**Kick-off: six-axis collaborative robot arm, 5 kg class**

Small and mid-sized manufacturers, and some hospital and university laboratories, want an arm that works beside people without a fence. They buy through integrators, who install it, move it between jobs and repair it on site. We plan 5,000 a year.

**Work**
- Payload 5 kg, taken at the tool face. Reach 850 mm from the base axis, tool pointing down.
- 180°/s at every joint, and one full turn each way from zero.
- Repeatability ±0.05 mm.
- Sense tool forces to 50 N and torques to 10 N m.

**People**
- ISO 10218-1. No single electronic fault may keep the arm moving.
- On loss of power it holds 5 kg at full reach. One person must still be able to push it off a colleague.
- No cable outside the arm between base and tool.

**Installation**
- Two people lift it: at most 24 kg with its mounting plate, without the supply cable.
- Existing stands have four M8 threads on a 132 mm circle and two 8 mm dowels. Supply a plate for pedestals 240 mm across with four holes for M8 screws on a 174 mm circle.
- Our control box gives 48 V DC and a serial bus. Average draw is 200 W.
- Tool face to ISO 9409-1-50-4-M6, with an eight-pole M8 connector giving 12 or 24 V at 1.5 A.
- Laboratory handpieces clamp on a 10 mm peg and need 40 mm of it.

**Surroundings and service**
- Indoors, with dust and splashes: IP54.
- An integrator changes any joint on site with hand tools in half a shift.

We machine, paint, assemble and test in house. Around us are sheet-metal and tube shops, foundries, forges, plastic and rubber moulders, spring makers, sintering firms, electronics assemblers, and gear, motor and bearing suppliers.

The designer's answer:

## What the shoulder has to lift

The brief's hardest case is the arm stretched level with 5 kg at the tool. I set the links at 425 and 392.2 mm, with 99.7 mm between the first and the last wrist axis. With the tool pointing down, its face then reaches 425 + 392.2 + 99.7 = 916.9 mm in the arm's plane. The payload alone asks 5 x 9.81 x 0.917 = 45 N m of the shoulder. With the arm's own weight I estimate 107.9 N m. With the tool tilted outward by 45° the lever grows to 958 mm, which asks 2 N m more. Everything outboard must therefore be light.

At wrist 1 the payload's longest lever is about 141 mm, or 6.9 N m. With the wrist's weight I estimate 8.7 N m.

## Two joint sizes, set side by side

One joint size for all six axes would save parts. But a large gear and motor weigh 1.96 kg against 0.53 kg for the small set. Three large sets in the wrist would add 3 x 1.43 x 9.81 x 0.817 = 34 N m at the shoulder, which has nothing to spare. So there are three large joints and three small ones.

A forked elbow would stop the forearm folding past the upper arm. I put the links side by side instead: the upper arm lies 137.8 mm beside the base axis, and the forearm steps back 131.2 mm, to 6.6 mm from it.

All large housings are alike. Two small ones are alike, and the third has a longer port.

## Turning 48 V into 150 N m

Each joint has a frameless motor and a hollow 101:1 strain wave gear, whose crossed roller bearing carries the link.

- **Large:** 2.4 N m x 101 x 0.65 efficiency = 158 N m from the motor. I rate the joint at 108 N m, the gear's permitted average, and 150 N m peak.
- **Small:** 0.25 x 101 x 0.65 = 16 N m continuous. The gear limits the joint to 11 N m average and 28 peak. The peak needs 0.43 N m from the motor, for short spells only.
- **Speed:** 180°/s is 30 rpm, so the motor turns at 3,030 rpm. The large one is wound for 4,000 without load, the small one for 5,000.

An absolute 19-bit ring on the output resolves 2π x 917 / 524,288 = 0.011 mm at the tool. Two opposite readers cancel its run-out.

## Holding on when the power goes

A full-size friction brake needs a coil strong enough to pull its whole spring force open, and keeps that coil warm all day. I use a sprung pin that enters the path of a four-armed steel star on the motor shaft. A 1 W solenoid holds the pin out.

The star slips between two linings, so the pin never stops the rotor dead. At the lowest friction the large clutch holds 2 x 155 N x 0.35 x 15.1 mm x 101 = 165 N m, 1.5 times the load. With a strong spring and high friction it reaches 234 N m. I estimate that the hardest emergency stop then puts 255 N m on the joint, against the gear's momentary limit of 284. A stronger spring would use up that margin.

The price is a small drop before an arm meets the pin: under 90° / 101 = 0.9°, or up to 15 mm at the tool from the shoulder alone.

## Joints that come apart from outside

Axial flange screws would need a key in the 12 mm groove between two modules, where none fits. At five large places and one smaller one, radial teeth carry the torque. Two V-shaped half clamps with two tangential M4 screws draw them shut. One tooth is wider, so the joint closes only one way.

The wrist grooves are 8 mm wide and the clamp needs 10.6, so there a 65 mm lip slides over a 64.97 mm spigot and takes eight radial M3 screws. Rubber bands cover all ten couplings.

## Light links

The upper arm tube is 86 mm across with a 3 mm wall. At 150 N m it sees 150,000 / 15,700 mm³ = 10 MPa, so stiffness sets its diameter. It is turned in one piece from heavy 6061-T6 tube, which leaves no bond in the most loaded link but turns about 85% of the middle section into swarf.

The forearm is a 75 mm drawn tube with a turned flare and a turned ring bonded into its ends. Dowels keep both ends in line. A cast bend joins it to the elbow.

## Processes at 5,000 arms a year

- **Housings and elbow bend:** A356, gravity die cast, because a sand core can form the hollow behind the gear's web and the one round the bend. Bores and couplings are machined after.
- **Base:** the same alloy and process, drafted so that it needs no sand core.
- **Clamp halves:** 7075-T6, forged and turned in pairs.
- **Output flanges and sensor:** 7075-T6, turned and then milled.
- **Motor shafts:** C45, with hardened and ground seal tracks.
- **Caps:** PC-ABS, injection moulded, parted on the slanted rim.
- **Brake stars:** blanked from hard spring strip.

Gears, motors, bearings, shaft seals, O-rings, solenoids, encoder rings and readers are bought.

## Wires that twist a full turn

Slip rings would fill the bore and wear. Instead, loose fine wires run through a tube in each hollow shaft and twist. A turn over 123.4 mm in a large joint is 2,920°/m, where AWG22 bears 2,990. The small joints are closer still, with 3,940 of 3,950 on AWG26. Wire life therefore needs an early test.

Each joint has its own drive board. A second processor can cut the gate drivers and the brake supply. An aluminium bridge carries the large inverter's heat to the bearing plate.

## The tool end

The tool's load passes through a four-spoked sensor, apart from the little that the O-ring round the tool plate takes. At 0.1 mV/N, 50 N gives 5 mV. The handpiece adapter is a disc with a 10 mm peg standing 45 mm out. It sits in the tool face's recess on four M6 screws, because a single one that worked loose would drop the handpiece. Their heads are sunk: standing 6 mm high, they would leave a wide clamp only 39 of the peg's 45 mm, and it needs 40.

## Assembly and repair

Each joint is built and calibrated on the bench. The foot is to be screwed down on a bead of sealant, and the arm then goes together from there outward: thread the wires, mesh the teeth, close the clamp and stretch its band over it. The wrists and tool flange follow, then the last plugs and the caps. To change a joint, the integrator must also unlatch the contacts that pass through its shaft.

## Check against the brief

- **Payload and reach:** reach met, 917 mm. Payload not yet shown: with the tool pointing down I estimate 107.9 of 108 N m at the shoulder, with no margin, so the outboard parts must be weighed and the sum redone. Tilted outward at full stretch, the tool brings this to about 110, over the rating, so with 5 kg the controller limits the reach to 917 mm, or closer to the 850 asked if the arm proves heavier than I estimate. To be tested.
- **180°/s:** met without load, at 3,030 rpm of the motors' 4,000 and 5,000. Missed where the shoulder raises 5 kg at full stretch: 107.9 N m x 3.14 rad/s / 0.65 = 521 W, and the 48 V line gives 10 A, or 480 W, for seconds only. Either the supply and its wiring must carry more, or the buyer must accept slower lifts there. Other loads to be tested.
- **Full turn each way:** met by each joint alone, missed by the arm. The elbow brings the wrist onto the base joint at about 165°. The hanging upper arm meets the mounting plate, since its near side is 94.8 mm from the base axis and the plate's radius is 105. There are no hard stops; the controller keeps the limits. The 240 mm pedestal would stop the upper arm too; will the buyer accept a full turn of each joint alone?
- **±0.05 mm:** to be tested.
- **Force sensing:** to be tested. The weight of a 5 kg tool, 49 N, would nearly fill a range of 50 N, so I set the tool board's converter for 49 + 50 = 99 N, with coarser steps. The tool face stands 23.6 mm from the middle of the spokes, where 99 N across the tool adds 2.3 N m. The torque range is therefore 10 + 2.3 = 12.3 N m, and the spokes are sized for 28. The O-ring's friction disturbs small readings.
- **ISO 10218-1 and single faults:** two processors provided; to be tested.
- **Hold on power loss:** 1.4 times the load by calculation, even with a spring 10% weak, after the drop above; to be tested.
- **Pushing free:** missed. Lifting the loaded arm against the strongest brake takes (234 + 108) / 0.917 = 370 N at the tool, and more nearer the shoulder. The gear's friction comes on top, so one person cannot be counted on to do it. The pins can be released by hand only with the caps off. The large joints need guarded, sealed brake releases that one person can work from outside, one joint at a time and without power, while taking the weight: 108 / 0.917 = 118 N at the tool, plus that friction. Whether one free hand can lift that must be tried.
- **No outside cable:** met; all wires run inside the shafts and links.
- **24 kg:** met, 21.1 kg with plate and adapter.
- **Stand and pedestal:** met; the foot takes four M8 screws and two 8 mm dowels on 132 mm, and the plate has four M8 threads on 174 mm and is 210 mm across.
- **48 V and bus:** met; the base cable brings in four power cores and an RS-485 pair. 200 W average: to be tested.
- **Tool face and peg:** met in size, with four M6 threads on a 50 mm circle, a 31.5 mm recess, and 45 mm of peg for the 40 asked; the peg's adapter has all four screws. Tool supply: to be tested.
- **IP54:** bands, sliding rings, gaskets, an O-ring at the tool and a cable gland close the arm; to be tested. The hollow foot would let splashes in over its bare plate, so a bead of sealant, not yet in the model, must run inside its screws and dowels and be renewed at each move.
- **Joint change in half a shift:** to be tested.

## Open points

Not yet in the model that follows:
- **Holding up its release:** brake release, the bead of sealant under the foot, the power for fast lifts at full stretch, and the buyer's answer on the full turn.

design.py (build123d, millimetres) builds the pieces and their assembly, and ends with product, the parts list, where each made piece names the folder of its shop programs. Its other words: bodies: what moves as one, the first standing still; joins: how the copies of a body hold; joints: a tree, each at 0 in the pose drawn; stops: copies that meet at the end of a range; couples: gears, screws, belts and cables; followers: pushed along until they touch; springs: their two ends; order: each copy with the way it comes from, and how far; show: about six seconds of the product at work; stands: false if it is held, hung or bolted down; mounted: what a wall, door or bench holds; carries: the load of its use; yearly: how many are made in a year; spec: the ratings, loads, sizes and flows of such a product; drives: what moves each axis; tools: tool points with their payload; harnesses: wires and cables with their ends, holds and runs, cut to length; tolerances: datums, sizes and fits that matter, by piece. Part 1 of 3:

FILE: design.py
"""Six-axis collaborative arm, 5 kg payload, 850 reach: three large and three small servo joints, two tubes, a sensing tool flange."""

import math
from functools import cache

from build123d import *


class Sizes:
    """A named set of sizes."""

    def __init__(self, **sizes):
        vars(self).update(sizes)


# ---------------------------------------------------------------- axes

SHOULDER_HEIGHT = 162.5
UPPER_ARM = 425
FOREARM = 392.2
SHOULDER_OFFSET = 137.8  # axis 1 to the upper arm's centre line
ELBOW_OFFSET = 131.2  # back to the forearm's centre line
WRIST_1_OFFSET = 126.7  # out again to axis 5
WRIST_2_OFFSET = 99.7
TOOL_OFFSET = 99.6
RATIO = 101  # from the housing, which holds the flexspline, to the circular spline; about 65% efficient
SPEED, PAYLOAD = 180, 5

CABLE_HEADING = 299
UPPER_ARM_LEAN = -2
FOREARM_LEAN = 55
WRIST_LEAN = 0
TOOL_SWING = 32
TOOL_ROLL = 103

# ---------------------------------------------------------------- joints
# A joint's origin is where its axis meets its port's. +z runs to the cap, -z to the output, +x out of the port.

LARGE = Sizes(
    name="Large", radius=58, port_r=57.5, blend=8, mouth=-67, gap=12,  # housing; gap: the band's groove beyond the mouth
    rim=37, slant=23, crown=65, tilt=8, crown_r=14,  # cap
    post_r=50, posts={45: 25, 135: 15, 225: 15, 315: 25},  # cap screws: angle, length of the standoff under it
    gear_r=55, seat=-34, hat=3, ring=16, race_r=46, spline_r=42.5, pitch_r=31.75, face=-63,  # strain wave unit 25
    cam=(-57, -48), cord=1.5, o_ring=90, face_ring=65, seal_r=18.5, seal_w=4, nose_r=11.5, nose_seal_r=15,  # wave generator's hub and grease seals
    screw=4, screws=12, gear_bolt_r=51, gear_screw=25, output_bolt_r=37, output_screw=12, flange=9.5, sunk=4,
    stator_r=42.5, air_r=31.5, rotor_r=25.5, stack=(-20.5, 2.5), winding=5.5, stator_rim=2.2,  # frameless motor 85 x 23
    journal_r=15, bearing_r=21, bearing_w=7, preload=(35, 41.6, 0.5, 1.2), preload_force=160, end_r=12.5, shaft_bore_r=10.5,
    plate=(9.5, 12, 21), boss_r=48.5, bosses=(60, 120, 240, 300), plate_screw=12, notch=(32, 12),  # bearing plate
    star_t=2, star_root_r=19, pin_r=30, shim=35, slip_spring=(25.3, 35, 0.45, 2.2), slip_force=155, slip_rate=31,  # pin brake, slips at 1.9 N m
    clip=Sizes(t=1.2, groove=23.9, slot=1.3, lug=4.4, back=3, hole=2, wide=4, gap=4.2),  # DIN 471 25 x 1.2
    tube_r=10, tube_wall=1.5, steady_r=13.5, code_r=19,  # cable tube, its steady bearing and the encoder rings
    shaft_socket=(39, 102), spur_socket=(39, 77), port_socket=(36.5, 15), motor_socket=(23.7, 270), socket_pegs=[(9.7, -25.8)], loop=24,  # on the board (radius and angle, or x and y); wires' height over it
    tie_post=(0, 24), tie_post_l=22, notch_post=(49, 9.2), lead_wire="AWG14", lead_pitch=2.6, lead_pins=(2, 3, 4), lead_amps=16.6, lead_l=74, port_tail=34,
    rated=108, peak=150,  # N m; the gear bears 108 on average and 157 at start and stop; the motor gives 157 through it all day
)
SMALL = Sizes(
    name="Small", radius=38.5, port_r=38, blend=6, mouth=-44.5, gap=8,
    rim=24.5, slant=22, crown=56, tilt=0, crown_r=11,
    post_r=30, posts={60: 20, 180: 20, 300: 20},
    gear_r=35, seat=-25.5, hat=2, ring=12, race_r=28, spline_r=25, pitch_r=17.8, face=-45,  # strain wave unit 14
    cam=(-40.5, -34), cord=1, o_ring=55, face_ring=36.5, seal_r=11.5, seal_w=3, nose_r=6.5, nose_seal_r=9.5,
    screw=3, screws=8, gear_bolt_r=32, gear_screw=20, output_bolt_r=22, output_screw=10, flange=7.5, sunk=3.3,
    stator_r=25, air_r=17.5, rotor_r=13, stack=(-12.5, -4.5), winding=4, stator_rim=1.6,  # frameless motor 50 x 8
    journal_r=8.5, bearing_r=13, bearing_w=5, preload=(21.4, 25.6, 0.3, 1), preload_force=60, end_r=7.5, shaft_bore_r=5.5,
    plate=(1, 2.5, 9), boss_r=29.5, bosses=(45, 135, 225, 315), plate_screw=10, notch=(18, 9),
    star_t=1.5, star_root_r=12, pin_r=20, shim=21, slip_spring=(15.2, 21, 0.2, 2.2), slip_force=25, slip_rate=8,  # slips at 0.18 N m
    clip=Sizes(t=1, groove=14.3, slot=1.1, lug=3.6, back=2.2, hole=1.7, wide=3.4, gap=3.3),  # DIN 471 15 x 1
    tube_r=5, tube_wall=1, steady_r=7.5, code_r=13,
    shaft_socket=(27.3, 104), spur_socket=(28.5, 80), port_socket=(20.3, 9.5), motor_socket=(16.8, 228), socket_pegs=[], loop=22,
    tie_post=(0, 17.2), tie_post_l=21, notch_post=(29.5, 7.7), lead_wire="AWG22", lead_pitch=1.8, lead_pins=(1, 2, 3), lead_amps=3.4, lead_l=85, port_tail=30,
    rated=11, peak=28,  # both as the gear bears; the motor gives 16 through it all day
)
LARGE.port = SHOULDER_OFFSET + LARGE.mouth - LARGE.gap
SMALL.port = WRIST_2_OFFSET + SMALL.mouth - SMALL.gap
LONG_PORT = WRIST_1_OFFSET + SMALL.mouth - SMALL.gap
LARGE.first_output_bolt, SMALL.first_output_bolt = 15, 0  # degrees; the small flange's lie between its radial threads

LEAD_IN = 0.5
SLIP, EASY_SLIP = 0.015, 0.04  # a side, off each pilot
BOND = 0.025  # a side, for retaining compound
BEARING_GRIP = 0.004  # a side: k5
CAM_GRIP = 0.01  # a side: p5 in the wave generator's H6 bore
TRACK_RELIEF = 0.025  # a side: the front bearing passes over the shaft seal's track, which keeps within the h11 of DIN 3760
TRACK_HRC, TRACK_SKIN = 55, 0.5  # both seal tracks are induction hardened and plunge ground
FACE_CORD, FACE_GROOVE_W, FACE_GROOVE_DEPTH = 1, 1.5, 0.75  # O-ring between circular spline and output flange, inside the screws
WEB = 6  # between gear and motor
SLEEVE_WALL = 3.5  # round stator and front bearing
END_WALL = 4.5  # behind a port's flange
AIR_GAP = 0.6
MAGNET_OVERHANG = 2
ROTOR_WAIST_L, ROTOR_WAIST_DEPTH = 5.5, 5  # lightens the shaft between the two lands on which the rotor is bonded
SLOTS, POLES = 18, 20
DRIVE_FLAT, CLUTCH_FLAT = 0.7, 0.5  # depth of the pairs of flats that key the wave generator and turn the clutch plates
SHIM_T, WAVE_PRESS = 0.5, 0.15
PRELOAD_WAVES, SLIP_WAVES, SLIP_TURNS = 4, 3, 3
CLUTCH_T, LINING_T = 0.5, 0.5
STAR_ARMS, STAR_TIP_W, STAR_TAPER = 4, 5, 12  # the arms widen toward their roots
PIN_D, PIN_STROKE, PIN_CATCH, PIN_PROUD, STAR_GAP = 7, 2.5, 1.6, 0.3, 0.5  # the star's tips pass 0.9 inside the solenoid's rod
PIN_FLOOR, PIN_ROOM, PIN_POCKET, PIN_VENT = 1, 0.8, 4, 2
PIN_SPRING = Sizes(wire=0.3, outer=3.6, active_coils=7, free_length=9.8, fitted_length=5.5)  # 1.4 N released, 0.6 N engaged
GUIDE_SPIGOT_D, GUIDE_SPIGOT_L, GUIDE_R, GUIDE_H, GUIDE_BACK, GUIDE_UNDERCUT = 10, 5, 11, 4.3, 5.5, 0.1  # the brake pin's steel guide
GUIDE_CLEAR, KEEPER_HOLE, KEEPER_GAP, PIN_WELL = 0.4, 5, 0.2, 7.5  # room to the star's tips; the lip over the engaged pin; the plate's hole round its foot
GUIDE_SCREWS, GUIDE_THREAD = ((-1.4, -8), (-1.4, 8)), 8
SOLENOID_R, SOLENOID_H, SOLENOID_SCREW_Y, ROD_D = 6.5, 19, 4.5, 2
ARMATURE, ARMATURE_R, POLE_FLAT_R, POLE_CONE, ARMATURE_PLAY = (6, 15.5), 3, 1.4, 50, 0.05
SOLENOID_PINS, SOLENOID_PIN_D, SOLENOID_PIN_HOLE = (-4.5, 4.5), 0.7, 1
BOARD_T, BOARD_HOLE, BOARD_POST, STUD, SOCKET_PEG = 1.6, 3.2, 12, 6, 3
WASHER_BORE, WASHER_D, WASHER_T = 2.95, 7, 0.5
CODE_H, CODE_LIP, READER, READER_H, READ_GAP = 2, 0.5, 5, 1, 0.4
MOTOR_READER, OUTPUT_READERS = 270, (135, 315)  # the mean of two opposite readers is free of run-out
HUB_H, HUB_WALL, HUB_RECESS, HUB_ANGLE, TUBE_PROUD = 10.5, 6, 0.7, 70, 1  # the output encoder's clamp hub, from its ring's underside
HUB_JAW, HUB_CROSS_SLIT, HUB_SLIT, HUB_HINGE = 6, 0.8, 1.5, 3
HUB_SCREW, HUB_SCREW_L, HUB_SEAT = 2, 10, 5.5
HUB_KEY, HUB_KEY_L, HUB_KEY_AT, HUB_KEY_REACH, HUB_KEY_PLAY, TUBE_SLOT_TO = 2, 6, 8.6, 0.8, 0.02, 3.6  # its dowel, in a slot of the cable tube
BRIDGE_L, BRIDGE_RIB, BRIDGE_TOE, BRIDGE_FOOT = 41, (-38.5, -32.5), -48.5, 4  # heat bridge under the large inverter
BRIDGE_SCREWS = ((-12, -44), (12, -44))
PAD_T, PAD_FITTED = 1.5, 1.2  # the gap pad between it and the board
LINER_L, LINER_WALL, LINER_LIP, LINER_BARB, LINER_BARB_AT = 9.5, 1, 1.2, 0.35, 7.5  # the barb's groove lies clear of the hub's jaw
STEADY_W, STEADY_LIP, STEADY_LIP_T = 4, 0.75, 0.8  # flanged bearings F6700 and F6704
TUBE_SEAT, TUBE_COLLAR, TUBE_COLLAR_T = 0.25, 1.5, 1  # steps in radius at the cable tube's foot
TIE_POST_R, TIE_SLOT_AT, SHORT_POST_L = 3, 2.3, 8
TIE_MOUNT, TIE_MOUNT_AT = (5, 9.5, 19), 25  # high, wide and long; its middle in the forearm's flare
CAP_WALL, CAP_DRAFT, BEAD, BEAD_H, BEAD_DRAFT, WELL_W, CAP_GAP = 2.2, 2, 1.5, 5.6, 1.5, 7.4, 0.8
CAP_SKIRT, SKIRT_RAMP = 1.2, (40, 25)  # the bead laps over the housing, and rises clear of it between these angles from the port
GASKET_T, GASKET_FITTED = 3, 2  # closed-cell foam in a rebate of the cap
CAP_RIB_W, CAP_RELIEF, PANEL_ANGLE, PANEL_W, PANEL_TOP = 2, 0.6, 155, 15, 36  # rib and raised panel of the small cap

# Toothed V-clamp couplings, measured from the parting plane into the flange.
WIDE = Sizes(name="Large", band_r=LARGE.port_r, clamp_r=56, screw_r=50.5, ridge=46.5, nose=44.5, neck=43.5, bore=40, teeth=16)
NARROW = Sizes(name="Forearm", band_r=48, clamp_r=46.5, screw_r=41, ridge=37, nose=35, neck=34, bore=30.5, teeth=12)
NECK_L = LARGE.gap / 2
FLANK = 30
FACE_GAP, NOSE_L, RIDGE_FROM, RIDGE_TO = 0.25, 0.9, 2, 2.6
TOOTH_TIP, POCKET_APEX, KEY_TOOTH = 1.3, 1.9, 3  # the key tooth is so much wider than the rest
CLAMP_W, CLAMP_SLIT, CLAMP_SEAT, CLAMP_SCREW, CLAMP_SCREW_L, CLAMP_THREAD, CLAMP_RELIEF = 10.6, 2, 8, 4, 16, 12, 2  # the screws reach only once the key tooth is home
BAND_STRETCH, BAND_SQUEEZE = 0.5, 0.4  # bands are drawn as moulded: smaller than their seats, wider than their grooves
LARGE.ring_w, SMALL.ring_w = 0.5, 0.8  # sliding rings, which the bands press onto the housings' mouths
RING_WALL, RING_SPIGOT = 2, 2.5  # centres the large ring in the mouth

LIP_BORE_R, LIP_R, LIP_L = 32.5, 36.7, 7.7
LIP_SCREWS, LIP_SCREW_AT, LIP_SCREW_L, LIP_HEAD_R, LIP_THREAD = 8, 4, 10, 36.65, 7
SPIGOT_IN_LIP_R = LIP_BORE_R - SLIP  # a close fit, so that the screws draw the lip down on it
KEY_D, KEY_L, KEY_PLAY, KEY_DEPTH, KEY_SLOT_TO = 3, 8, 0.05, 4.5, 3.7  # dowels that clock the wrist couplings and the forearm's ends
DOWEL_GRIP = 0.02  # off the hole in which a small dowel is pressed
SINK_D = 6.72  # ISO 10642 M3
SHOULDER_EDGE = 0.6  # a chamfer beside the band clears the countersink

# ---------------------------------------------------------------- base, links and tool flange

PEDESTAL_R, PEDESTAL_T, PEDESTAL_HOLE_R = 105, 15, 87
FOOT_R, FOOT_H, CONE_TOP, BASE_WALL = 75.5, 19, 76, 5
FOOT_BOLT_R, FOOT_HOLE, FOOT_SINK, FOOT_SEAT = 66, 8.5, 14, 12
FOOT_PIN, FOOT_PIN_L, FOOT_PIN_DEPTH, FOOT_PIN_ANGLES, FOOT_SLOT = 8, 16, 9, (90, 270), 10  # a hole and a slot
DRIFT_HOLE = 6  # under each dowel, to drive it out
POCKET_R, POCKET_NOSE_R, POCKET_SPREAD = 58, 10, 52
CABLE_Z, CABLE_D, GLAND_THREAD, GLAND_L, GLAND_NOSE = 13, 10, 16, 8, 15
GLAND_SEAT, GLAND_SEAT_D = 74, 20  # spot face for its sealing ring
EARTH_ANGLE, EARTH_R, EARTH_Z, EARTH_THREAD = 180, 56.5, 30, 8
BASE_PARTING = SHOULDER_HEIGHT + LARGE.mouth - NECK_L

UPPER_TUBE_R, FLARE_LAND, UPPER_FLARE, FLARE_ROOT_R, FLARE_BRIM_R = 43, 4, 13, 6, 4
UPPER_TUBE_L = UPPER_ARM - 2 * (LARGE.port + NECK_L)
BEND_RISE = ELBOW_OFFSET + LARGE.mouth - NECK_L
BEND_REACH, BEND_WALL = 59.5, 4
FORE_TUBE_R, FORE_WALL, FORE_FLARE, FORE_RUN_OUT = 37.5, 2.5, 11, 3
FORE_LAP, FORE_COLLAR, FORE_RING_BORE_R, FORE_SEAT_R, FORE_PLUG_WALL = 25, 1, 26.5, 35.5, 3.5  # bored and bonded ends
FORE_KEY_R, FORE_KEY_AT, FORE_KEYWAY_L = 34.8, 2.5, 11  # a dowel lies along each plug, partly in the tube's wall
FORE_PLUG_R = FORE_SEAT_R - 2 * BOND
FORE_TUBE_FROM = NECK_L + FLARE_LAND + FORE_FLARE + FORE_RUN_OUT
FORE_TUBE_L = FOREARM - BEND_REACH - NECK_L - FORE_TUBE_FROM - SMALL.port - SMALL.gap - FORE_COLLAR

TOOL_R = 37.5
TOOL_FACE = TOOL_OFFSET + SMALL.mouth - SMALL.gap  # from the shoulder behind the band
SPIGOT_R, SPIGOT_L, RECESS_R, RECESS_DEPTH, TOOL_BOLT_R, TOOL_PIN, TOOL_THREAD = 31.5, 6.5, 15.75, 6.2, 25, 6, 9.5  # ISO 9409-1-50-4-M6
SOCKET_AT, SOCKET_FLAT, SOCKET_FLAT_W, SOCKET_THREAD, SOCKET_PROUD, SOCKET_BACK = 15.5, 34, 12, 8, 9, 28  # M8 x 1, eight poles
SOCKET_FLANK, DUST_CAP_FLUTES, DUST_CAP_GRIP = 45, 16, 3.5
SENSOR, SENSOR_R, SENSOR_RIM_R, SENSOR_HUB_R, SPOKE_W, WINDOW_R = (20.5, 26.5), 30, 21, 13, 5, 3  # spokes for 28 N m about any axis
SENSOR_BOLT_R, HUB_BOLT_R, HUB_THREAD, HUB_PILOT_R, LEDGE_TO, PLATE_FLOAT = 25.5, 8.5, 8, 4, 33, 0.6
SENSOR_PIN, SENSOR_PIN_L, HUB_PINS, RIM_PIN = 4, 10, ((9, 0), (-8, 0)), (SENSOR_BOLT_R, 0)  # carry the tool's torque, and fit one way only
HUB_PIN_SLOT = 5  # the tool plate sits on its two dowels by a hole and a slot, and its pilot only leads it in
HEADER_R, HEADER_ANGLE, HEADER = 24.3, 67.5, (4, 5.5)  # the gauges' header stands on the spider's rim
TOOL_INLET, TOOL_TIE_POST = 135, (-10, 0)  # on the tool board: the way to the socket for the wrist's wires, and the post that holds them
TOOL_SEAL, TOOL_SEAL_AT, TOOL_GROOVE_R, TOOL_GROOVE_W, TOOL_BORE_R = (61, 1.5), 37.5, 30.6, 2, 31.8
TOOL_POSTS, TOOL_POST, TOOL_BOARD_R, TOOL_BOARD_FLAT = (90, 180, 270), 5, 29.3, 19
ADAPTER_R, ADAPTER_T, ADAPTER_SEAT, PEG_R = 33.5, 10, 3.5, 5  # the screws' heads are sunk, clear of the handpiece's clamp
ADAPTER_PILOT, PEG_L, PEG_HEAD_R, PEG_HEAD_H = 3, 45, 6.5, 2  # the peg goes through from behind
TOOL_PINS = {"AI2": "white", "AI3": "brown", "DI1": "green", "DI0": "yellow", "+24V": "grey", "DO1": "pink", "DO0": "blue", "GND": "red"}

PITCH = {2: 0.4, 3: 0.5, 4: 0.7, 6: 1, 8: 1.25}
CLEARANCE = {2: 2.2, 3: 3.4, 4: 4.5, 6: 6.6}
COUNTERBORE = {2: 4.3, 3: 6, 4: 7.5, 6: 11}
FAR = 300

for j in (LARGE, SMALL):  # the stack along a joint's axis
    j.spring_seat = j.seat + j.seal_w + 0.5
    j.front_bearing = j.spring_seat + j.preload[3]
    j.rotor = (j.stack[0] - MAGNET_OVERHANG, j.stack[1] + MAGNET_OVERHANG)
    j.pin_seat = j.plate[0] + PIN_FLOOR
    j.pin_l = j.plate[2] + PIN_PROUD - j.pin_seat - PIN_ROOM
    j.star = j.plate[2] + PIN_PROUD + STAR_GAP
    j.brake = j.star - LINING_T - CLUTCH_T
    j.brake_spring = j.star + j.star_t + LINING_T + CLUTCH_T
    j.brake_clip = j.brake_spring + j.slip_spring[3] + SHIM_T
    j.board = j.plate[2] + BOARD_POST
    j.board_r = j.gear_r - 1
    j.motor_code = j.board - READER_H - READ_GAP - CODE_H
    j.shaft_top = j.motor_code + CODE_H - CODE_LIP
    j.output_code = j.board + BOARD_T + READER_H + READ_GAP
    j.reader_r = j.code_r - 1.5
    j.tube = (j.face - j.flange - TUBE_COLLAR_T, j.output_code + HUB_H + TUBE_PROUD)
    j.track_r = j.journal_r - TRACK_RELIEF
    j.output_bolts = [j.first_output_bolt + k * 360 / j.screws for k in range(j.screws)]
    j.face_groove_r = (j.face_ring + FACE_CORD) / 2
    j.code_bore_r = j.steady_r + 0.5
    j.nose = j.cam[0] - j.clip.slot - 1.8
    j.shaft_end = j.face - j.seal_w + 0.7
    j.leads = ((j.stator_r - j.stator_rim + j.air_r + 1.3) / 2, 0, j.stack[1] + j.winding)

# ---------------------------------------------------------------- features

UP = (Align.CENTER, Align.CENTER, Align.MIN)
FLIP = Rot(180, 0, 0)


def sin(degrees):
    return math.sin(math.radians(degrees))


def cos(degrees):
    return math.cos(math.radians(degrees))


def tan(degrees):
    return math.tan(math.radians(degrees))


def polar(radius, angles):
    """Points on a circle: at the angles given, or so many evenly spaced with none on the x axis."""
    if isinstance(angles, int):
        angles = [(k + 0.5) * 360 / angles for k in range(angles)]
    return [(radius * cos(a), radius * sin(a)) for a in angles]


def contour(*points):
    """(radius, z) points of a turned face; a third number chamfers that corner, the first and last against the end faces."""
    out = []
    for k, (r, z, *size) in enumerate(points):
        if not size:
            out.append((r, z))
            continue
        for near in (points[k - 1] if k else None, points[k + 1] if k + 1 < len(points) else None):
            if near is None:
                out.append((r - size[0], z))
            else:
                share = abs(size[0]) / math.dist((r, z), near[:2])
                out.append((r + (near[0] - r) * share, z + (near[1] - z) * share))
    return out


def turn(outer, inner=None, mode=Mode.ADD, at=Location()):
    """Revolves what lies between two contours, both listed the same way along z."""
    inner = inner or [(0, outer[0][1]), (0, outer[-1][1])]
    with BuildSketch(Plane(at * Plane.XZ.location)) as section:
        with BuildLine():
            Polyline(*outer, *reversed(inner), close=True)
        make_face()
    revolve(section.sketch, Axis.Z.located(at), mode=mode)


def circles(part, radius, z=None):
    return [e for e in part.edges().filter_by(GeomType.CIRCLE) if abs(e.radius - radius) < 0.01 and (z is None or abs(e.arc_center.Z - z) < 0.01)]


def drill(points, d, z_from, z_to):
    with Locations(*[(x, y, min(z_from, z_to)) for x, y in points]):
        Cylinder(d / 2, abs(z_to - z_from), align=UP, mode=Mode.SUBTRACT)


def radial(radius, z):
    """Places of a wrist coupling's screws, with z outward."""
    return [Location(Plane((x, y, z), x_dir=(0, 0, 1), z_dir=(x, y, 0))) for x, y in polar(radius, LIP_SCREWS)]


def sink_lip(at=Location()):
    """Countersunk holes and the key's slot in a lip whose shoulder lies at z = 0 and which points to -z."""
    for place in radial(LIP_HEAD_R, -LIP_SCREW_AT):
        hole = CLEARANCE[3] / 2
        turn([(hole, LIP_BORE_R - LIP_HEAD_R - 1), (hole, hole - SINK_D / 2), (SINK_D / 2 + 0.22, 0.22)], mode=Mode.SUBTRACT, at=at * place)
    with BuildSketch(Plane(at * Plane.YZ.offset(LIP_BORE_R - 1).location)) as slot:
        SlotCenterPoint((0, -LIP_L), (0, -KEY_SLOT_TO), KEY_D + KEY_PLAY)
    extrude(slot.sketch, amount=LIP_R - LIP_BORE_R + 2, mode=Mode.SUBTRACT)


def spigot_key(z):
    """The foot of the dowel that stands out of a wrist coupling's spigot."""
    return Pos(LIP_BORE_R - KEY_DEPTH, 0, z) * Rot(0, 90, 0)


def tap_spigot(z, depth=LIP_THREAD):
    with Locations(*radial(LIP_BORE_R - depth, z)):
        Cylinder(1.5, depth + 1, align=UP, mode=Mode.SUBTRACT)
    with Locations(spigot_key(z)):
        Cylinder((KEY_D - DOWEL_GRIP) / 2, KEY_L, align=UP, mode=Mode.SUBTRACT)


def flange_contour(c):
    return [(c.nose, FACE_GAP), (c.nose, NOSE_L), (c.ridge, RIDGE_FROM), (c.ridge, RIDGE_TO), (c.neck, RIDGE_TO + (c.ridge - c.neck) * tan(FLANK)), (c.neck, NECK_L)]


@cache
def pockets(c):
    """The V pockets of a flange, as cutters; the one at +x is wider."""
    half = (POCKET_APEX + FACE_GAP) / tan(FLANK)
    with BuildPart() as cutters:
        for k in range(c.teeth):
            key = KEY_TOOTH / 2 if k == 0 else 0
            floor = [(key, POCKET_APEX), (-key, POCKET_APEX)] if key else [(0, POCKET_APEX)]
            with BuildSketch(Plane.YZ.rotated((0, 0, k * 360 / c.teeth)).offset(c.bore - 2)):
                Polygon((-half - key, -FACE_GAP), (half + key, -FACE_GAP), *floor, align=None)
            extrude(amount=c.ridge - c.bore + 3)
    return cutters.part


@cache
def teeth(c):
    with BuildPart() as crown:
        turn([(c.nose, -TOOTH_TIP), (c.nose, FACE_GAP)], [(c.bore, -TOOTH_TIP), (c.bore, FACE_GAP)])
        add(FLIP * pockets(c), mode=Mode.INTERSECT)
    return crown.part


def make_ring(inner_r, outer_r, height):
    with BuildPart() as ring:
        with BuildSketch():
            Circle(outer_r)
            Circle(inner_r, mode=Mode.SUBTRACT)
        extrude(amount=height)
    return ring.part


# ---------------------------------------------------------------- joint housings and caps


def slanted(height, angle):
    return Plane((0, 0, height), x_dir=(cos(angle), 0, sin(angle)), z_dir=(-sin(angle), 0, cos(angle)))


def port_frame(x, z=0):
    """At x on a port's axis, with z into the casting."""
    return Location(Plane((x, 0, z), x_dir=(0, 0, 1), z_dir=(-1, 0, 0)))


@cache
def housing_skin(j):
    """Barrel and port with their blend, too long at all three ends."""
    with BuildPart() as skin:
        Cylinder(j.radius, FAR, rotation=(0, 0, 170))
        with BuildSketch(Plane.YZ.rotated((80, 0, 0))):
            Circle(j.port_r)
        extrude(amount=FAR / 2)
        fillet([e for e in skin.edges() if e.geom_type not in (GeomType.LINE, GeomType.CIRCLE)], j.blend)
    return skin.part


def port_bore(j):
    return WIDE.bore if j is LARGE else LIP_BORE_R - 3


def housing_room(j, port):
    """The cored hollow behind the web: barrel and port, less the stator's sleeve, its four ribs and the bearing's hub.."""
    room_r, floor, sleeve_top = j.gear_r - 1, j.seat + WEB, j.plate[1] + 1
    with BuildPart() as room:
        turn([(port_bore(j), -j.gap - 2), (port_bore(j), END_WALL), (room_r - 2.5, END_WALL), (room_r - 0.5, END_WALL + 2), (room_r - 0.5, port)], at=port_frame(port))
        turn([(j.radius - 0.2, j.mouth), (j.radius - 0.2, floor)], mode=Mode.SUBTRACT)  # the gear's wall runs on across the port
        if j is LARGE:  # up to the web it is in one with the port's end wall, which hands it the arm's moment
            split(bisect_by=Plane.XY.offset(floor))
        turn([(room_r, floor), (room_r, j.crown + 10)])
        turn([(j.stator_r + SLEEVE_WALL, floor), (j.stator_r + SLEEVE_WALL, sleeve_top)], [(j.stator_r - 1, floor), (j.stator_r - 1, sleeve_top)], Mode.SUBTRACT)
        turn([(j.bearing_r + SLEEVE_WALL, floor), (j.bearing_r + SLEEVE_WALL - 0.5, j.front_bearing + j.bearing_w)], mode=Mode.SUBTRACT)
        fillet([e for e in room.edges().filter_by(GeomType.CIRCLE) if abs(e.arc_center.Z - floor) < 0.01 and e.radius < room_r - 1], 1.5)
        with BuildSketch(Plane.XY.offset(floor)):
            with Locations(*[Rot(0, 0, a) * Pos(j.stator_r, 0) for a in j.bosses]):
                Rectangle(j.radius, 2 * j.screw + 0.5, align=(Align.MIN, Align.CENTER))
            Circle(j.gear_r - 0.1, mode=Mode.INTERSECT)
        extrude(amount=sleeve_top - floor, mode=Mode.SUBTRACT)
    return room.part


def gear_bore(j):
    return contour((j.gear_r, j.mouth, -LEAD_IN), (j.gear_r, j.seat), (j.seal_r, j.seat, LEAD_IN), (j.seal_r, j.spring_seat))


def motor_bore(j):
    seat_r = j.stator_r + BOND
    return contour((j.stator_r - 1.5, j.stack[0]), (seat_r, j.stack[0]), (seat_r, j.plate[1], LEAD_IN), (j.gear_r, j.plate[1]), (j.gear_r, j.crown))


def bearing_bore(j):
    return contour((j.bearing_r, j.spring_seat), (j.bearing_r, j.front_bearing + j.bearing_w, -LEAD_IN))


def lip_contours():
    return contour((LIP_R, -LIP_L, 0.2), (LIP_R, 0)), contour((LIP_BORE_R, -LIP_L, -LEAD_IN), (LIP_BORE_R, 0))


def make_housing(j, port):
    with BuildPart() as housing:
        add(housing_skin(j))
        split(bisect_by=Plane.XY.offset(j.mouth))
        split(bisect_by=Plane.YZ.offset(port), keep=Keep.BOTTOM)
        split(bisect_by=slanted(j.rim, j.slant), keep=Keep.BOTTOM)
        add(housing_room(j, port), mode=Mode.SUBTRACT)
        for bore in (gear_bore, motor_bore, bearing_bore):
            turn(bore(j), mode=Mode.SUBTRACT)
        drill(polar(j.gear_bolt_r, j.screws), j.screw, j.seat, j.seat + WEB)
        drill(polar(j.boss_r, j.bosses), j.screw, j.plate[1], j.plate[1] - 2 * j.screw - 1.5)
        if j is LARGE:
            turn(flange_contour(WIDE), [(WIDE.bore, FACE_GAP), (WIDE.bore, NECK_L)], at=port_frame(port + NECK_L))
            add(port_frame(port + NECK_L) * pockets(WIDE), mode=Mode.SUBTRACT)
        else:
            turn([(j.port_r + 2, 0), (j.port_r + 2, 2 + SHOULDER_EDGE)], [(j.port_r - SHOULDER_EDGE, 0)], Mode.SUBTRACT, port_frame(port))
            turn(*lip_contours(), at=port_frame(port))
            sink_lip(port_frame(port))
    return housing.part


def cap_dome(j, inset):
    """The cap's drafted wall and rounded crown, so much inside its skin, from below the rim."""
    low = j.rim - j.radius * tan(j.slant) - 5
    foot_r = j.radius + 0.4 - inset
    with BuildPart() as dome:
        with Locations((0, 0, low)):
            Cone(foot_r, foot_r - 100 * tan(CAP_DRAFT), 100, align=UP)
        split(bisect_by=slanted(j.crown, j.tilt).offset(-inset), keep=Keep.BOTTOM)
        fillet(dome.faces().sort_by(Axis.Z)[-1].edges(), j.crown_r - inset)
    return dome.part


def well_floors(j):
    return [Rot(0, 0, a) * Pos(j.post_r, 0, j.board + BOARD_T + post + CAP_WALL) for a, post in j.posts.items()]


def cut_wells(j, wall):
    """Notches in the crown for the screw heads, open outward."""
    for floor in well_floors(j):
        with BuildSketch(Plane(floor).offset(-wall)) as notch:
            SlotCenterPoint((6, 0), (12, 0), WELL_W + 2 * wall)
        extrude(notch.sketch, amount=20, taper=-2, mode=Mode.SUBTRACT)


def under_cap(j):
    """All that lies below the edge of the cap's skirt."""
    foot, top = (j.radius * cos(a) / cos(j.slant) for a in SKIRT_RAMP)
    with BuildPart() as under:
        with BuildSketch(Plane(slanted(j.rim, j.slant).location * Plane.XZ.location)):
            Polygon((-FAR, -FAR), (FAR, -FAR), (FAR, CAP_GAP), (top, CAP_GAP), (foot, -CAP_SKIRT), (-FAR, -CAP_SKIRT), align=None)
        extrude(amount=FAR, both=True)
    return under.part


def drafted_disc(j, radius, height):
    """Round as seen along the axis and parallel to the rim, from under the skirt's edge, where it has that radius, to a height over the rim."""
    with BuildPart() as disc:
        for level in (-CAP_SKIRT - 1, height):
            r = radius - (level + CAP_SKIRT) / cos(j.slant) * tan(BEAD_DRAFT)
            with BuildSketch(slanted(j.rim + level / cos(j.slant), j.slant)):
                Ellipse(r / cos(j.slant), r)
        loft(ruled=True)
    return disc.part


def cap_skin(j):
    with BuildPart() as bead:
        add(drafted_disc(j, j.radius + BEAD, BEAD_H - CAP_SKIRT))
        fillet(bead.faces().sort_by(Axis.Z)[-1].edges(), 1)
    with BuildPart() as relief:
        with BuildSketch():
            with Locations((-j.radius, 0)):
                Rectangle(12, CAP_RIB_W + 1)
        extrude(amount=j.crown, taper=1)
        with BuildSketch():
            with Locations(Rot(0, 0, PANEL_ANGLE) * Pos(j.radius, 0)):
                Rectangle(12, PANEL_W)
        extrude(amount=PANEL_TOP, taper=1)
        add(cap_dome(j, -CAP_RELIEF), mode=Mode.INTERSECT)
    with BuildPart() as skin:
        add(cap_dome(j, 0))
        if j is SMALL:
            add(relief.part)
        add(bead.part)
        add(under_cap(j), mode=Mode.SUBTRACT)
        cut_wells(j, 0)
    return skin.part


def cap_room(j):
    with BuildPart() as room:
        add(cap_dome(j, CAP_WALL))
        cut_wells(j, CAP_WALL)
        add(drafted_disc(j, j.radius + 0.3, GASKET_FITTED))
        with Locations(*[floor * FLIP for floor in well_floors(j)]):
            Cylinder(CLEARANCE[3] / 2, CAP_WALL, align=UP)
    return room.part


def make_cap(j):
    with BuildPart() as cap:
        add(cap_skin(j))
        add(cap_room(j), mode=Mode.SUBTRACT)
    return cap.part


def gasket_edges(j):
    return [(r / cos(j.slant), r) for r in (j.radius, j.gear_r - 0.2)]


def make_gasket(j):
    outer, inner = gasket_edges(j)
    with BuildPart() as gasket:
        with BuildSketch():
            Ellipse(*outer)
            Ellipse(*inner, mode=Mode.SUBTRACT)
        extrude(amount=GASKET_T)
    return gasket.part


# ---------------------------------------------------------------- made pieces inside a joint


def rotor_waist(j):
    seat, (low, high) = j.rotor_r - BOND, (sum(j.rotor) / 2 + side * ROTOR_WAIST_L / 2 for side in (-1, 1))
    return [(seat, low), (seat - ROTOR_WAIST_DEPTH, low), (seat - ROTOR_WAIST_DEPTH, high), (seat, high)]


def shaft_contours(j, stock=0):
    """stock: left for grinding on the two journals, the two seal tracks and the wave generator's seat."""
    end, journal, groove = j.end_r - SLIP, j.journal_r + BEARING_GRIP + stock, j.clip.groove / 2
    cam, track = j.end_r + CAM_GRIP + stock, j.track_r + stock
    shoulder, collar, seat = j.journal_r + 1.3, j.rotor_r + 1.5, j.rotor_r - BOND
    front, clip_top = j.front_bearing + j.bearing_w, j.brake_clip + j.clip.t
    outer = contour(
        (j.nose_r + stock, j.shaft_end, 0.4 + stock), (j.nose_r + stock, j.nose), (end, j.nose, 0.4),
        (end, j.cam[0] - j.clip.slot), (groove, j.cam[0] - j.clip.slot), (groove, j.cam[0]), (end, j.cam[0]), (cam, j.cam[0] + LEAD_IN), (cam, j.cam[1]),
        (track, j.cam[1], 0.3 + stock), (track, j.spring_seat), (journal, j.spring_seat + LEAD_IN), (journal, front), (shoulder, front), (shoulder, front + 1),
        (seat, front + 1, LEAD_IN), *rotor_waist(j), (seat, j.rotor[1]), (collar, j.rotor[1]), (collar, j.rotor[1] + 2), (shoulder, j.rotor[1] + 2),
        (shoulder, j.plate[0]), (journal, j.plate[0]), (journal, j.brake, 0.3 + stock), (end, j.brake),
        (end, clip_top - j.clip.slot), (groove, clip_top - j.clip.slot), (groove, clip_top), (end, clip_top),
        (end, j.shaft_top, 0.3))
    return outer, contour((j.shaft_bore_r, j.shaft_end), (j.shaft_bore_r, j.shaft_top))


def make_motor_shaft(j):
    with BuildPart() as shaft:
        turn(*shaft_contours(j))
        for flat, low, high in ((DRIVE_FLAT, j.nose, j.cam[1]), (CLUTCH_FLAT, j.brake, j.shaft_top)):
            with Locations((0, 0, low)), PolarLocations(j.end_r - flat, 2):
                Box(2, 2 * j.end_r, high - low, align=(Align.MIN, Align.CENTER, Align.MIN), mode=Mode.SUBTRACT)
    return shaft.part


def plate_contours(j):
    """Its lip takes the gear's thrust toward the cap, so that the encoder's gap cannot close."""
    low, seat, top = j.plate
    pocket, lip_r = low + j.bearing_w, j.bearing_r - 1.5
    outer = contour((j.stator_r, low, 0.3), (j.stator_r, seat), (j.board_r, seat, 0.3), (j.board_r, top, LEAD_IN))
    return outer, contour((j.bearing_r, low, -LEAD_IN), (j.bearing_r, pocket), (lip_r, pocket), (lip_r, top))


def wire_notch(j):
    """The way for the motor's leads and the port's wires, in plate and board."""
    start, width = j.notch
    with BuildSketch() as notch:
        with Locations((start + j.radius / 2, 0)):
            SlotOverall(j.radius, width)
    return notch.sketch


def guide_seat(j):
    """The vent, the well for the brake pin's foot and spring, and the reamed seat of its guide."""
    (low, _, top), seat_r = j.plate, GUIDE_SPIGOT_D / 2
    reamed = top - GUIDE_SPIGOT_L
    return contour((PIN_VENT / 2, low), (PIN_VENT / 2, j.pin_seat), (PIN_WELL / 2, j.pin_seat), (PIN_WELL / 2, reamed - 0.5),
                   (seat_r - 0.1, reamed - 0.5), (seat_r - 0.1, reamed), (seat_r, reamed), (seat_r, top, -0.3))


def guide_screws(j):
    return [(x - j.pin_r, y) for x, y in GUIDE_SCREWS]


def make_bearing_plate(j):
    low, _, top = j.plate
    with BuildPart() as plate:
        turn(*plate_contours(j))
        extrude(wire_notch(j), amount=top, mode=Mode.SUBTRACT)
        drill(polar(j.boss_r, j.bosses), CLEARANCE[j.screw], low, top)
        drill(polar(j.boss_r, j.bosses), COUNTERBORE[j.screw], top - j.screw - 0.2, top)
        drill(polar(j.post_r, j.posts), 3, low, top)
        turn(guide_seat(j), mode=Mode.SUBTRACT, at=Pos(-j.pin_r, 0))
        drill(guide_screws(j), 3, top - GUIDE_THREAD, top)
        if j is LARGE:
            drill(BRIDGE_SCREWS, 3, low, top)
    return plate.part


def output_contours(j):
    low, top, skirt = j.face - j.flange, j.face + 2.2, j.spline_r + 3
    seat_r, floor = j.tube_r + TUBE_SEAT, j.face - j.seal_w
    inner = contour((seat_r, low, -0.3), (seat_r, floor), (j.nose_seal_r, floor), (j.nose_seal_r, j.face, LEAD_IN), (j.spline_r, j.face), (j.spline_r, top, -LEAD_IN))
    if j is SMALL:
        return contour((SPIGOT_IN_LIP_R, low, LEAD_IN), (SPIGOT_IN_LIP_R, j.face), (skirt, j.face), (skirt, top, 0.3)), inner
    parting = j.mouth - NECK_L
    outer = [(r, z + parting) for r, z in flange_contour(WIDE)] + contour((skirt, j.face - 1.5), (skirt, top, 0.3))
    return outer, [(WIDE.bore, parting + FACE_GAP), (WIDE.bore, low), *inner]


def make_output_flange(j):
    low = j.face - j.flange
    with BuildPart() as flange:
        turn(*output_contours(j))
        turn(*[[(j.face_groove_r + side * FACE_GROOVE_W / 2, z) for z in (j.face - FACE_GROOVE_DEPTH, j.face)] for side in (1, -1)], Mode.SUBTRACT)
        if j is LARGE:
            add(Pos(0, 0, j.mouth - NECK_L) * teeth(WIDE))
        else:
            tap_spigot(low + LIP_SCREW_AT)
        drill(polar(j.output_bolt_r, j.output_bolts), CLEARANCE[j.screw], low, j.face)
        drill(polar(j.output_bolt_r, j.output_bolts), COUNTERBORE[j.screw], low - NECK_L, low + j.sunk)
    return flange.part


def cable_tube_contours(j):
    (low, top), bore = j.tube, j.tube_r - j.tube_wall
    end = [(bore, 0), (bore, LINER_BARB_AT - 0.2), (bore + LINER_BARB, LINER_BARB_AT - 0.2), (bore + LINER_BARB, LINER_L), (bore, LINER_L)]  # a groove for the liner's barb
    collar_r, seat_r, shoulder, seat_top = j.tube_r + TUBE_COLLAR, j.tube_r + TUBE_SEAT - SLIP, low + TUBE_COLLAR_T, j.face - j.seal_w
    outer = contour((collar_r, low), (collar_r, shoulder), (seat_r, shoulder), (seat_r, seat_top - 0.3), (j.tube_r - SLIP, seat_top), (j.tube_r - SLIP, top, 0.3))
    return outer, [(r, low + z) for r, z in end] + [(r, top - z) for r, z in reversed(end)]


def make_cable_tube(j):
    with BuildPart() as tube:
        turn(*cable_tube_contours(j))
        with BuildSketch(Plane.XZ) as slot:
            SlotCenterPoint((0, j.tube[1]), (0, j.tube[1] - TUBE_SLOT_TO), HUB_KEY + HUB_KEY_PLAY)
        extrude(slot.sketch, amount=j.tube_r, mode=Mode.SUBTRACT)
    return tube.part


def hub_contours(j):
    """Its nose stands on the steady bearing's inner ring, and so sets the readers' gap."""
    nose, nose_r = j.board - STEADY_LIP_T + STEADY_W - j.output_code, j.tube_r + 0.8
    spigot_r, outer_r = j.code_bore_r - BOND, j.tube_r + HUB_WALL
    outer = contour((nose_r, nose), (nose_r, HUB_RECESS), (spigot_r, HUB_RECESS), (spigot_r, CODE_H), (outer_r, CODE_H), (outer_r, HUB_H, 0.3))
    return outer, contour((j.tube_r, nose, -0.3), (j.tube_r, HUB_H))


def hub_screw(j):
    """The seat of the clamp screw's head."""
    return Pos(j.tube_r + HUB_WALL / 2, HUB_SEAT, HUB_H - HUB_JAW / 2) * Rot(-90, 0, 0)


def hub_key(j):
    """The inner end of the hub's dowel."""
    return Pos(0, HUB_KEY_REACH - j.tube_r, HUB_KEY_AT) * Rot(90, 0, 0)


def make_encoder_hub(j):
    """A slit collar that grips the cable tube all round. The cross slit frees its jaw, so that the ring's seat stays round."""
    outer_r, jaw = j.tube_r + HUB_WALL, HUB_H - HUB_JAW
    with BuildPart() as hub:
        turn(*hub_contours(j))
        with Locations((0, -HUB_SLIT / 2, jaw)):
            Box(FAR, FAR, HUB_CROSS_SLIT, align=(Align.CENTER, Align.MIN, Align.MAX), mode=Mode.SUBTRACT)
        with BuildSketch(Plane.XY.offset(jaw)) as slit:
            SlotCenterPoint((outer_r, 0), (HUB_HINGE + HUB_SLIT / 2 - outer_r, 0), HUB_SLIT)
        extrude(slit.sketch, amount=HUB_JAW, mode=Mode.SUBTRACT)
        head_r, clear_r, thread_r = COUNTERBORE[HUB_SCREW] / 2, CLEARANCE[HUB_SCREW] / 2, HUB_SCREW / 2
        turn([(thread_r, -2 * outer_r), (thread_r, -HUB_SEAT), (clear_r, -HUB_SEAT), (clear_r, 0), (head_r, 0), (head_r, outer_r)], mode=Mode.SUBTRACT, at=hub_screw(j))
        with Locations(hub_key(j)):
            Cylinder((HUB_KEY - DOWEL_GRIP) / 2, outer_r, align=UP, mode=Mode.SUBTRACT)
    return hub.part

def liner_contours(j):
    grip = j.tube_r - j.tube_wall
    bore = grip - LINER_WALL
    barb = [(grip - 0.2, -LINER_L), (grip + LINER_BARB, -LINER_BARB_AT - 0.5), (grip + LINER_BARB, -LINER_BARB_AT), (grip - 0.07, -LINER_BARB_AT)]
    return contour(*barb, (grip, 0), (j.tube_r + 0.5, 0), (j.tube_r + 0.5, LINER_LIP, 0.3)), contour((bore - 0.1, -LINER_L), (bore, LINER_LIP, -0.8))


def make_cable_liner(j):
    with BuildPart() as liner:
        turn(*liner_contours(j))
    return liner.part


def double_d(radius, flat):
    """A bore that fits a shaft with two flats."""
    with BuildSketch() as bore:
        Circle(radius)
        Rectangle(2 * (radius - flat), FAR, mode=Mode.INTERSECT)
    return bore.sketch


def clutch_bore(j):
    return double_d(j.end_r + 0.1, CLUTCH_FLAT)


def make_clutch_plate(j):
    """It turns with the shaft, so that only its lining slips."""
    with BuildPart() as plate:
        Cylinder(j.shim / 2, CLUTCH_T, align=UP)
        extrude(clutch_bore(j), amount=CLUTCH_T, mode=Mode.SUBTRACT)
    return plate.part


def star_outline(j):
    tip = j.pin_r - PIN_D / 2 + PIN_CATCH
    length = tip - j.end_r
    root = STAR_TIP_W / 2 + length * tan(STAR_TAPER)
    with BuildSketch() as star:
        with PolarLocations(j.end_r, STAR_ARMS, start_angle=180 / STAR_ARMS):
            Polygon((0, -root), (length, -STAR_TIP_W / 2), (length, STAR_TIP_W / 2), (0, root), align=None)
        Circle(tip, mode=Mode.INTERSECT)
        Circle(j.star_root_r)
        fillet([v for v in star.vertices() if abs(v.Y) > 1], 0.8)
    return star.sketch


def make_brake_star(j):
    with BuildPart() as star:
        extrude(star_outline(j), amount=j.star_t)
        Hole(j.end_r + 0.1)
    return star.part


def pin_contour(j, stock=0):
    return contour((PIN_D / 2 - SLIP + stock, -j.pin_l, LEAD_IN + stock), (PIN_D / 2 - SLIP + stock, 0, 0.3 + stock))


def make_brake_pin(j):
    """Its own spring lifts it between the star's arms. The solenoid's rod only presses on its top, and cannot load it sideways."""
    with BuildPart() as pin:
        turn(pin_contour(j))
        drill([(0, 0)], PIN_POCKET, -j.pin_l, PIN_SPRING.fitted_length - PIN_ROOM - j.pin_l)
    return pin.part


GUIDE_FLATS = (-GUIDE_BACK, PIN_D / 2 - PIN_CATCH - GUIDE_CLEAR)


def guide_contours():
    """From the bearing plate's top."""
    spigot_r, keeper = GUIDE_SPIGOT_D / 2 - SLIP, PIN_PROUD + PIN_STROKE + KEEPER_GAP
    outer = contour((spigot_r, -GUIDE_SPIGOT_L, 0.3), (spigot_r, 0), (GUIDE_R, 0), (GUIDE_R, GUIDE_H))
    return outer, contour((PIN_D / 2, -GUIDE_SPIGOT_L, -0.3), (PIN_D / 2, keeper), (KEEPER_HOLE / 2, keeper), (KEEPER_HOLE / 2, GUIDE_H))


def make_pin_guide():
    """Its bore rises past the star and is open only toward it: the wall stands right behind each blow, so the pin is not tipped. The lip keeps the pin in."""
    with BuildPart() as guide:
        turn(*guide_contours())
        for x, side in zip(GUIDE_FLATS, (Align.MAX, Align.MIN)):
            with Locations((x, 0, -GUIDE_UNDERCUT)):
                Box(GUIDE_R, FAR, FAR, align=(side, Align.CENTER, Align.MIN), mode=Mode.SUBTRACT)
        drill(GUIDE_SCREWS, CLEARANCE[3], 0, GUIDE_H)
    return guide.part


BRIDGE_H = BOARD_POST - PAD_FITTED


def bridge_section():
    """(y, z) from the bearing plate's top."""
    back, front = BRIDGE_RIB
    with BuildSketch() as section:
        Polygon((BRIDGE_TOE, 0), (front, 0), (front, BRIDGE_H), (back, BRIDGE_H), (back, BRIDGE_FOOT), (BRIDGE_TOE, BRIDGE_FOOT), align=None)
        fillet(section.vertices(), 0.5)
    return section.sketch


def make_heat_bridge():
    """It leads the inverter's heat from the vias under its six transistors into the bearing plate, and so to the housing."""
    with BuildPart() as bridge:
        extrude(Plane.YZ * bridge_section(), amount=BRIDGE_L / 2, both=True)
        drill(BRIDGE_SCREWS, CLEARANCE[3], 0, BRIDGE_FOOT)
    return bridge.part


def make_pin_spring():
    return make_ring(PIN_SPRING.outer / 2 - PIN_SPRING.wire, PIN_SPRING.outer / 2, PIN_SPRING.fitted_length)


def board_holes(j):
    solenoid = [(-j.pin_r, y, CLEARANCE[2]) for y in (-SOLENOID_SCREW_Y, SOLENOID_SCREW_Y)] + [(-j.pin_r, 0, ROD_D + 1)]
    return [(0, 0, 2 * (j.steady_r + 2 * BOND)), *[(x, y, BOARD_HOLE) for x, y in [*polar(j.post_r, j.posts), j.tie_post, j.notch_post]], *solenoid]


def make_drive_board(j):
    with BuildPart() as board:
        Cylinder(j.board_r, BOARD_T, align=UP)
        extrude(wire_notch(j), amount=BOARD_T, mode=Mode.SUBTRACT)
        for x, y, d in board_holes(j) + [(*peg, SOCKET_PEG) for peg in j.socket_pegs]:
            drill([(x, y)], d, 0, BOARD_T)
        drill([(x - j.pin_r, 0) for x in SOLENOID_PINS], SOLENOID_PIN_HOLE, 0, BOARD_T)
    return board.part


# ---------------------------------------------------------------- clamps and bands


def clamp_contours(c):
    lip, root = c.neck + 0.5, c.ridge + 0.4
    half = [(c.nose + 0.5, 0.6), (root, 1.5), (root, RIDGE_TO - 0.4 * tan(FLANK)), (lip, RIDGE_TO + (c.ridge - lip) * tan(FLANK)), (lip, CLAMP_W / 2)]
    return contour((c.clamp_r, -CLAMP_W / 2, 0.3), (c.clamp_r, CLAMP_W / 2, 0.3)), [(r, -z) for r, z in reversed(half)] + half


def clamp_screws(c):
    return [Pos(x, CLAMP_SEAT, 0) * Rot(-90, 0, 0) for x in (-c.screw_r, c.screw_r)]


def make_clamp_half(c, tapped):
    with BuildPart() as half:
        turn(*clamp_contours(c))
        split(bisect_by=Plane.ZX.offset(CLAMP_SLIT / 2))
        with Locations(*[place * Pos(0, 0, CLAMP_SLIT / 2 - CLAMP_SEAT) for place in clamp_screws(c)]):
            Cylinder((CLAMP_SCREW if tapped else CLEARANCE[CLAMP_SCREW]) / 2, CLAMP_THREAD, align=UP, mode=Mode.SUBTRACT)
        if not tapped:
            with Locations(*clamp_screws(c)):
                Cylinder(COUNTERBORE[CLAMP_SCREW] / 2, c.clamp_r, align=UP, mode=Mode.SUBTRACT)
            with Locations(*[(side * (c.screw_r + CLAMP_RELIEF + 5), CLAMP_SEAT) for side in (-1, 1)]):
                Box(10, c.clamp_r, CLAMP_W, align=(Align.CENTER, Align.MIN, Align.CENTER), mode=Mode.SUBTRACT)
    return half.part


BANDS = {  # inside radius, outside radius, width
    "Large band": (WIDE.clamp_r - BAND_STRETCH, WIDE.band_r, LARGE.gap + BAND_SQUEEZE),
    "Forearm band": (NARROW.clamp_r - BAND_STRETCH, NARROW.band_r, LARGE.gap + BAND_SQUEEZE),
    "Small band": (LIP_R - BAND_STRETCH, SMALL.port_r, SMALL.gap),
}


def sliding_ring_contours(j):
    rim = [(j.port_r + 0.3, -j.ring_w), (j.port_r + 0.3, 0)]
    if j is SMALL:
        return rim, [(LIP_R + 0.1, z) for _, z in rim]
    return rim + contour((j.gear_r - 0.2, 0), (j.gear_r - 0.2, RING_SPIGOT, LEAD_IN)), [(j.gear_r - RING_WALL, z) for z in (-j.ring_w, RING_SPIGOT)]


def make_sliding_ring(j):
    with BuildPart() as ring:
        turn(*sliding_ring_contours(j))
    return ring.part


# ---------------------------------------------------------------- base and links


def make_pedestal_plate():
    with BuildPart() as plate:
        Cylinder(PEDESTAL_R, PEDESTAL_T, align=UP)
        drill(polar(FOOT_BOLT_R, 4) + polar(PEDESTAL_HOLE_R, 4), 8, 0, PEDESTAL_T)
        seat, pin_r, drift_r = PEDESTAL_T - FOOT_PIN_L / 2, FOOT_PIN / 2, DRIFT_HOLE / 2
        for x, y in polar(FOOT_BOLT_R, FOOT_PIN_ANGLES):
            turn([(drift_r, 0), (drift_r, seat - (pin_r - drift_r) * tan(31)), (pin_r, seat), (pin_r, PEDESTAL_T)], mode=Mode.SUBTRACT, at=Pos(x, y))
    return plate.part


def foot_contour():
    shoulder = BASE_PARTING - NECK_L
    return contour((FOOT_R, 0, LEAD_IN), (FOOT_R, FOOT_H), (WIDE.band_r, CONE_TOP), (WIDE.band_r, shoulder)) + [(r, BASE_PARTING - z) for r, z in reversed(flange_contour(WIDE))]


def vee(z, inset):
    """Section of a bolt pocket at +x, its flanks moved into the metal by inset."""
    nose_r, reach = POCKET_NOSE_R + inset, 50
    apex = POCKET_R + POCKET_NOSE_R - nose_r / sin(POCKET_SPREAD)
    with BuildSketch(Plane.XY.offset(z)) as section:
        Polygon((apex, 0), (apex + reach * cos(POCKET_SPREAD), -reach * sin(POCKET_SPREAD)), (apex + reach * cos(POCKET_SPREAD), reach * sin(POCKET_SPREAD)), align=None)
        fillet(section.vertices().sort_by(Axis.X)[0], nose_r)
    return section.sketch


def cut_vees(z_from, inset):
    """Four drafted V prisms, from z_from up."""
    with BuildPart() as prism:
        loft([vee(z, inset + (z - FOOT_H) * tan(1) - 0.7) for z in (z_from, BASE_PARTING + 2)], ruled=True)
    for k in range(4):
        add(Rot(0, 0, 45 + 90 * k) * prism.part, mode=Mode.SUBTRACT)


def base_room():
    """The hollow under the base, with pads for the cable gland, the two locating pins and the earth screw.."""
    roof, low_r = BASE_PARTING - NECK_L - BASE_WALL, FOOT_R - BASE_WALL
    with BuildPart() as room:
        turn([(low_r + 0.5, -2), (low_r - 0.2, FOOT_H - 1), (WIDE.band_r - BASE_WALL, CONE_TOP - 1), (WIDE.band_r - BASE_WALL - 3, roof)])
        cut_vees(-2, BASE_WALL)
        with Locations(*[(x, y, -2) for x, y in polar(FOOT_BOLT_R + 4, FOOT_PIN_ANGLES)]):
            Cone(12, 14, roof, align=UP, mode=Mode.SUBTRACT)
        with Locations((GLAND_SEAT - GLAND_L + 30.5, 0, -2)):
            Cone(30, 32, roof, align=UP, mode=Mode.SUBTRACT)
        with Locations((*polar(EARTH_R + 9, [EARTH_ANGLE])[0], EARTH_Z)):
            Cone(14, 15.5, roof - EARTH_Z + 1, align=UP, mode=Mode.SUBTRACT)
    return room.part


def make_base():
    with BuildPart() as base:
        turn(foot_contour(), [(WIDE.bore, 0), (WIDE.bore, BASE_PARTING - FACE_GAP)])
        add(base_room(), mode=Mode.SUBTRACT)
        cut_vees(FOOT_H, 0)
        add(Pos(0, 0, BASE_PARTING) * FLIP * pockets(WIDE), mode=Mode.SUBTRACT)
        drill(polar(FOOT_BOLT_R, 4), FOOT_HOLE, 0, FOOT_H)
        drill(polar(FOOT_BOLT_R, 4), FOOT_SINK, FOOT_SEAT, FOOT_H)
        hole, slot = polar(FOOT_BOLT_R, FOOT_PIN_ANGLES)
        drill([hole], FOOT_PIN, 0, FOOT_PIN_DEPTH)
        with BuildSketch(), Locations(slot):
            SlotOverall(FOOT_SLOT, FOOT_PIN, rotation=90)
        extrude(amount=FOOT_PIN_DEPTH, mode=Mode.SUBTRACT)
        drill(polar(EARTH_R, [EARTH_ANGLE]), 4, EARTH_Z, EARTH_Z + EARTH_THREAD)
        with Locations(Plane.YZ.offset(GLAND_SEAT)), Locations((0, CABLE_Z)):
            Cylinder(GLAND_THREAD / 2, 2 * GLAND_L + 5, mode=Mode.SUBTRACT)
            Cylinder(GLAND_SEAT_D / 2, GLAND_NOSE, align=UP, mode=Mode.SUBTRACT)
    return base.part


def flare_contour(c, tube_r, length):
    return flange_contour(c) + [(c.band_r, NECK_L), (c.band_r, NECK_L + FLARE_LAND), (tube_r, NECK_L + FLARE_LAND + length)]


def make_upper_arm_tube():
    end = flare_contour(WIDE, UPPER_TUBE_R, UPPER_FLARE)
    with BuildPart() as tube:
        turn(end + [(r, UPPER_TUBE_L - z) for r, z in reversed(end)], [(WIDE.bore, FACE_GAP), (WIDE.bore, UPPER_TUBE_L - FACE_GAP)])
        fillet(circles(tube, UPPER_TUBE_R), FLARE_ROOT_R)
        for brim in (NECK_L + FLARE_LAND, UPPER_TUBE_L - NECK_L - FLARE_LAND):
            fillet(circles(tube, WIDE.band_r, brim), FLARE_BRIM_R)
        add(teeth(WIDE))
        add(Pos(0, 0, UPPER_TUBE_L) * FLIP * teeth(WIDE))
    return tube.part


def bend_body(inset):
    """A quarter turn that narrows from the elbow's diameter to the forearm flare's."""
    with BuildPart() as bend:
        for a in range(0, 91, 15):
            outside, inside = (Vector(BEND_REACH - (BEND_REACH + s * WIDE.band_r) * cos(a), 0, NECK_L + (BEND_RISE - NECK_L + s * NARROW.band_r) * sin(a)) for s in (1, -1))
            across = inside - outside
            with BuildSketch(Plane((outside + inside) / 2, x_dir=across, z_dir=across.cross(Vector(0, 1, 0)))):
                Circle(across.length / 2 - inset)
        loft()
    return bend.part


def bend_room():
    with BuildPart() as room:
        add(bend_body(BEND_WALL))
        split(bisect_by=Plane.XY.offset(NECK_L + END_WALL))
        split(bisect_by=Plane.YZ.offset(BEND_REACH - END_WALL), keep=Keep.BOTTOM)
        for c, at in bend_ends():
            turn([(c.bore, -2), (c.bore, NECK_L + END_WALL)], at=at)
    return room.part


def bend_ends():
    return [(WIDE, Location()), (NARROW, port_frame(BEND_REACH + NECK_L, BEND_RISE))]


def make_elbow_bend():
    with BuildPart() as bend:
        add(bend_body(0))
        add(bend_room(), mode=Mode.SUBTRACT)
        for c, at in bend_ends():
            turn(flange_contour(c), [(c.bore, FACE_GAP), (c.bore, NECK_L)], at=at)
            add(at * pockets(c), mode=Mode.SUBTRACT)
    return bend.part


def plug_key(shoulder):
    """The end of the dowel that lies in a forearm plug."""
    return Pos(FORE_KEY_R, 0, shoulder + FORE_KEY_AT)


def cut_key_seat(shoulder):
    with BuildSketch(Plane.YZ.offset(FORE_KEY_R - KEY_D / 2)) as seat, Locations((0, shoulder + FORE_KEY_AT + KEY_L / 2)):
        SlotCenterToCenter(KEY_L, KEY_D, rotation=90)
    extrude(seat.sketch, amount=KEY_D, mode=Mode.SUBTRACT)


def forearm_flare_contours():
    end = FORE_TUBE_FROM + FORE_LAP
    plug = contour((FORE_TUBE_R, FORE_TUBE_FROM), (FORE_PLUG_R, FORE_TUBE_FROM), (FORE_PLUG_R, end, 1))
    return flare_contour(NARROW, FORE_TUBE_R, FORE_FLARE) + plug, [(NARROW.bore, FACE_GAP), (NARROW.bore, end)]
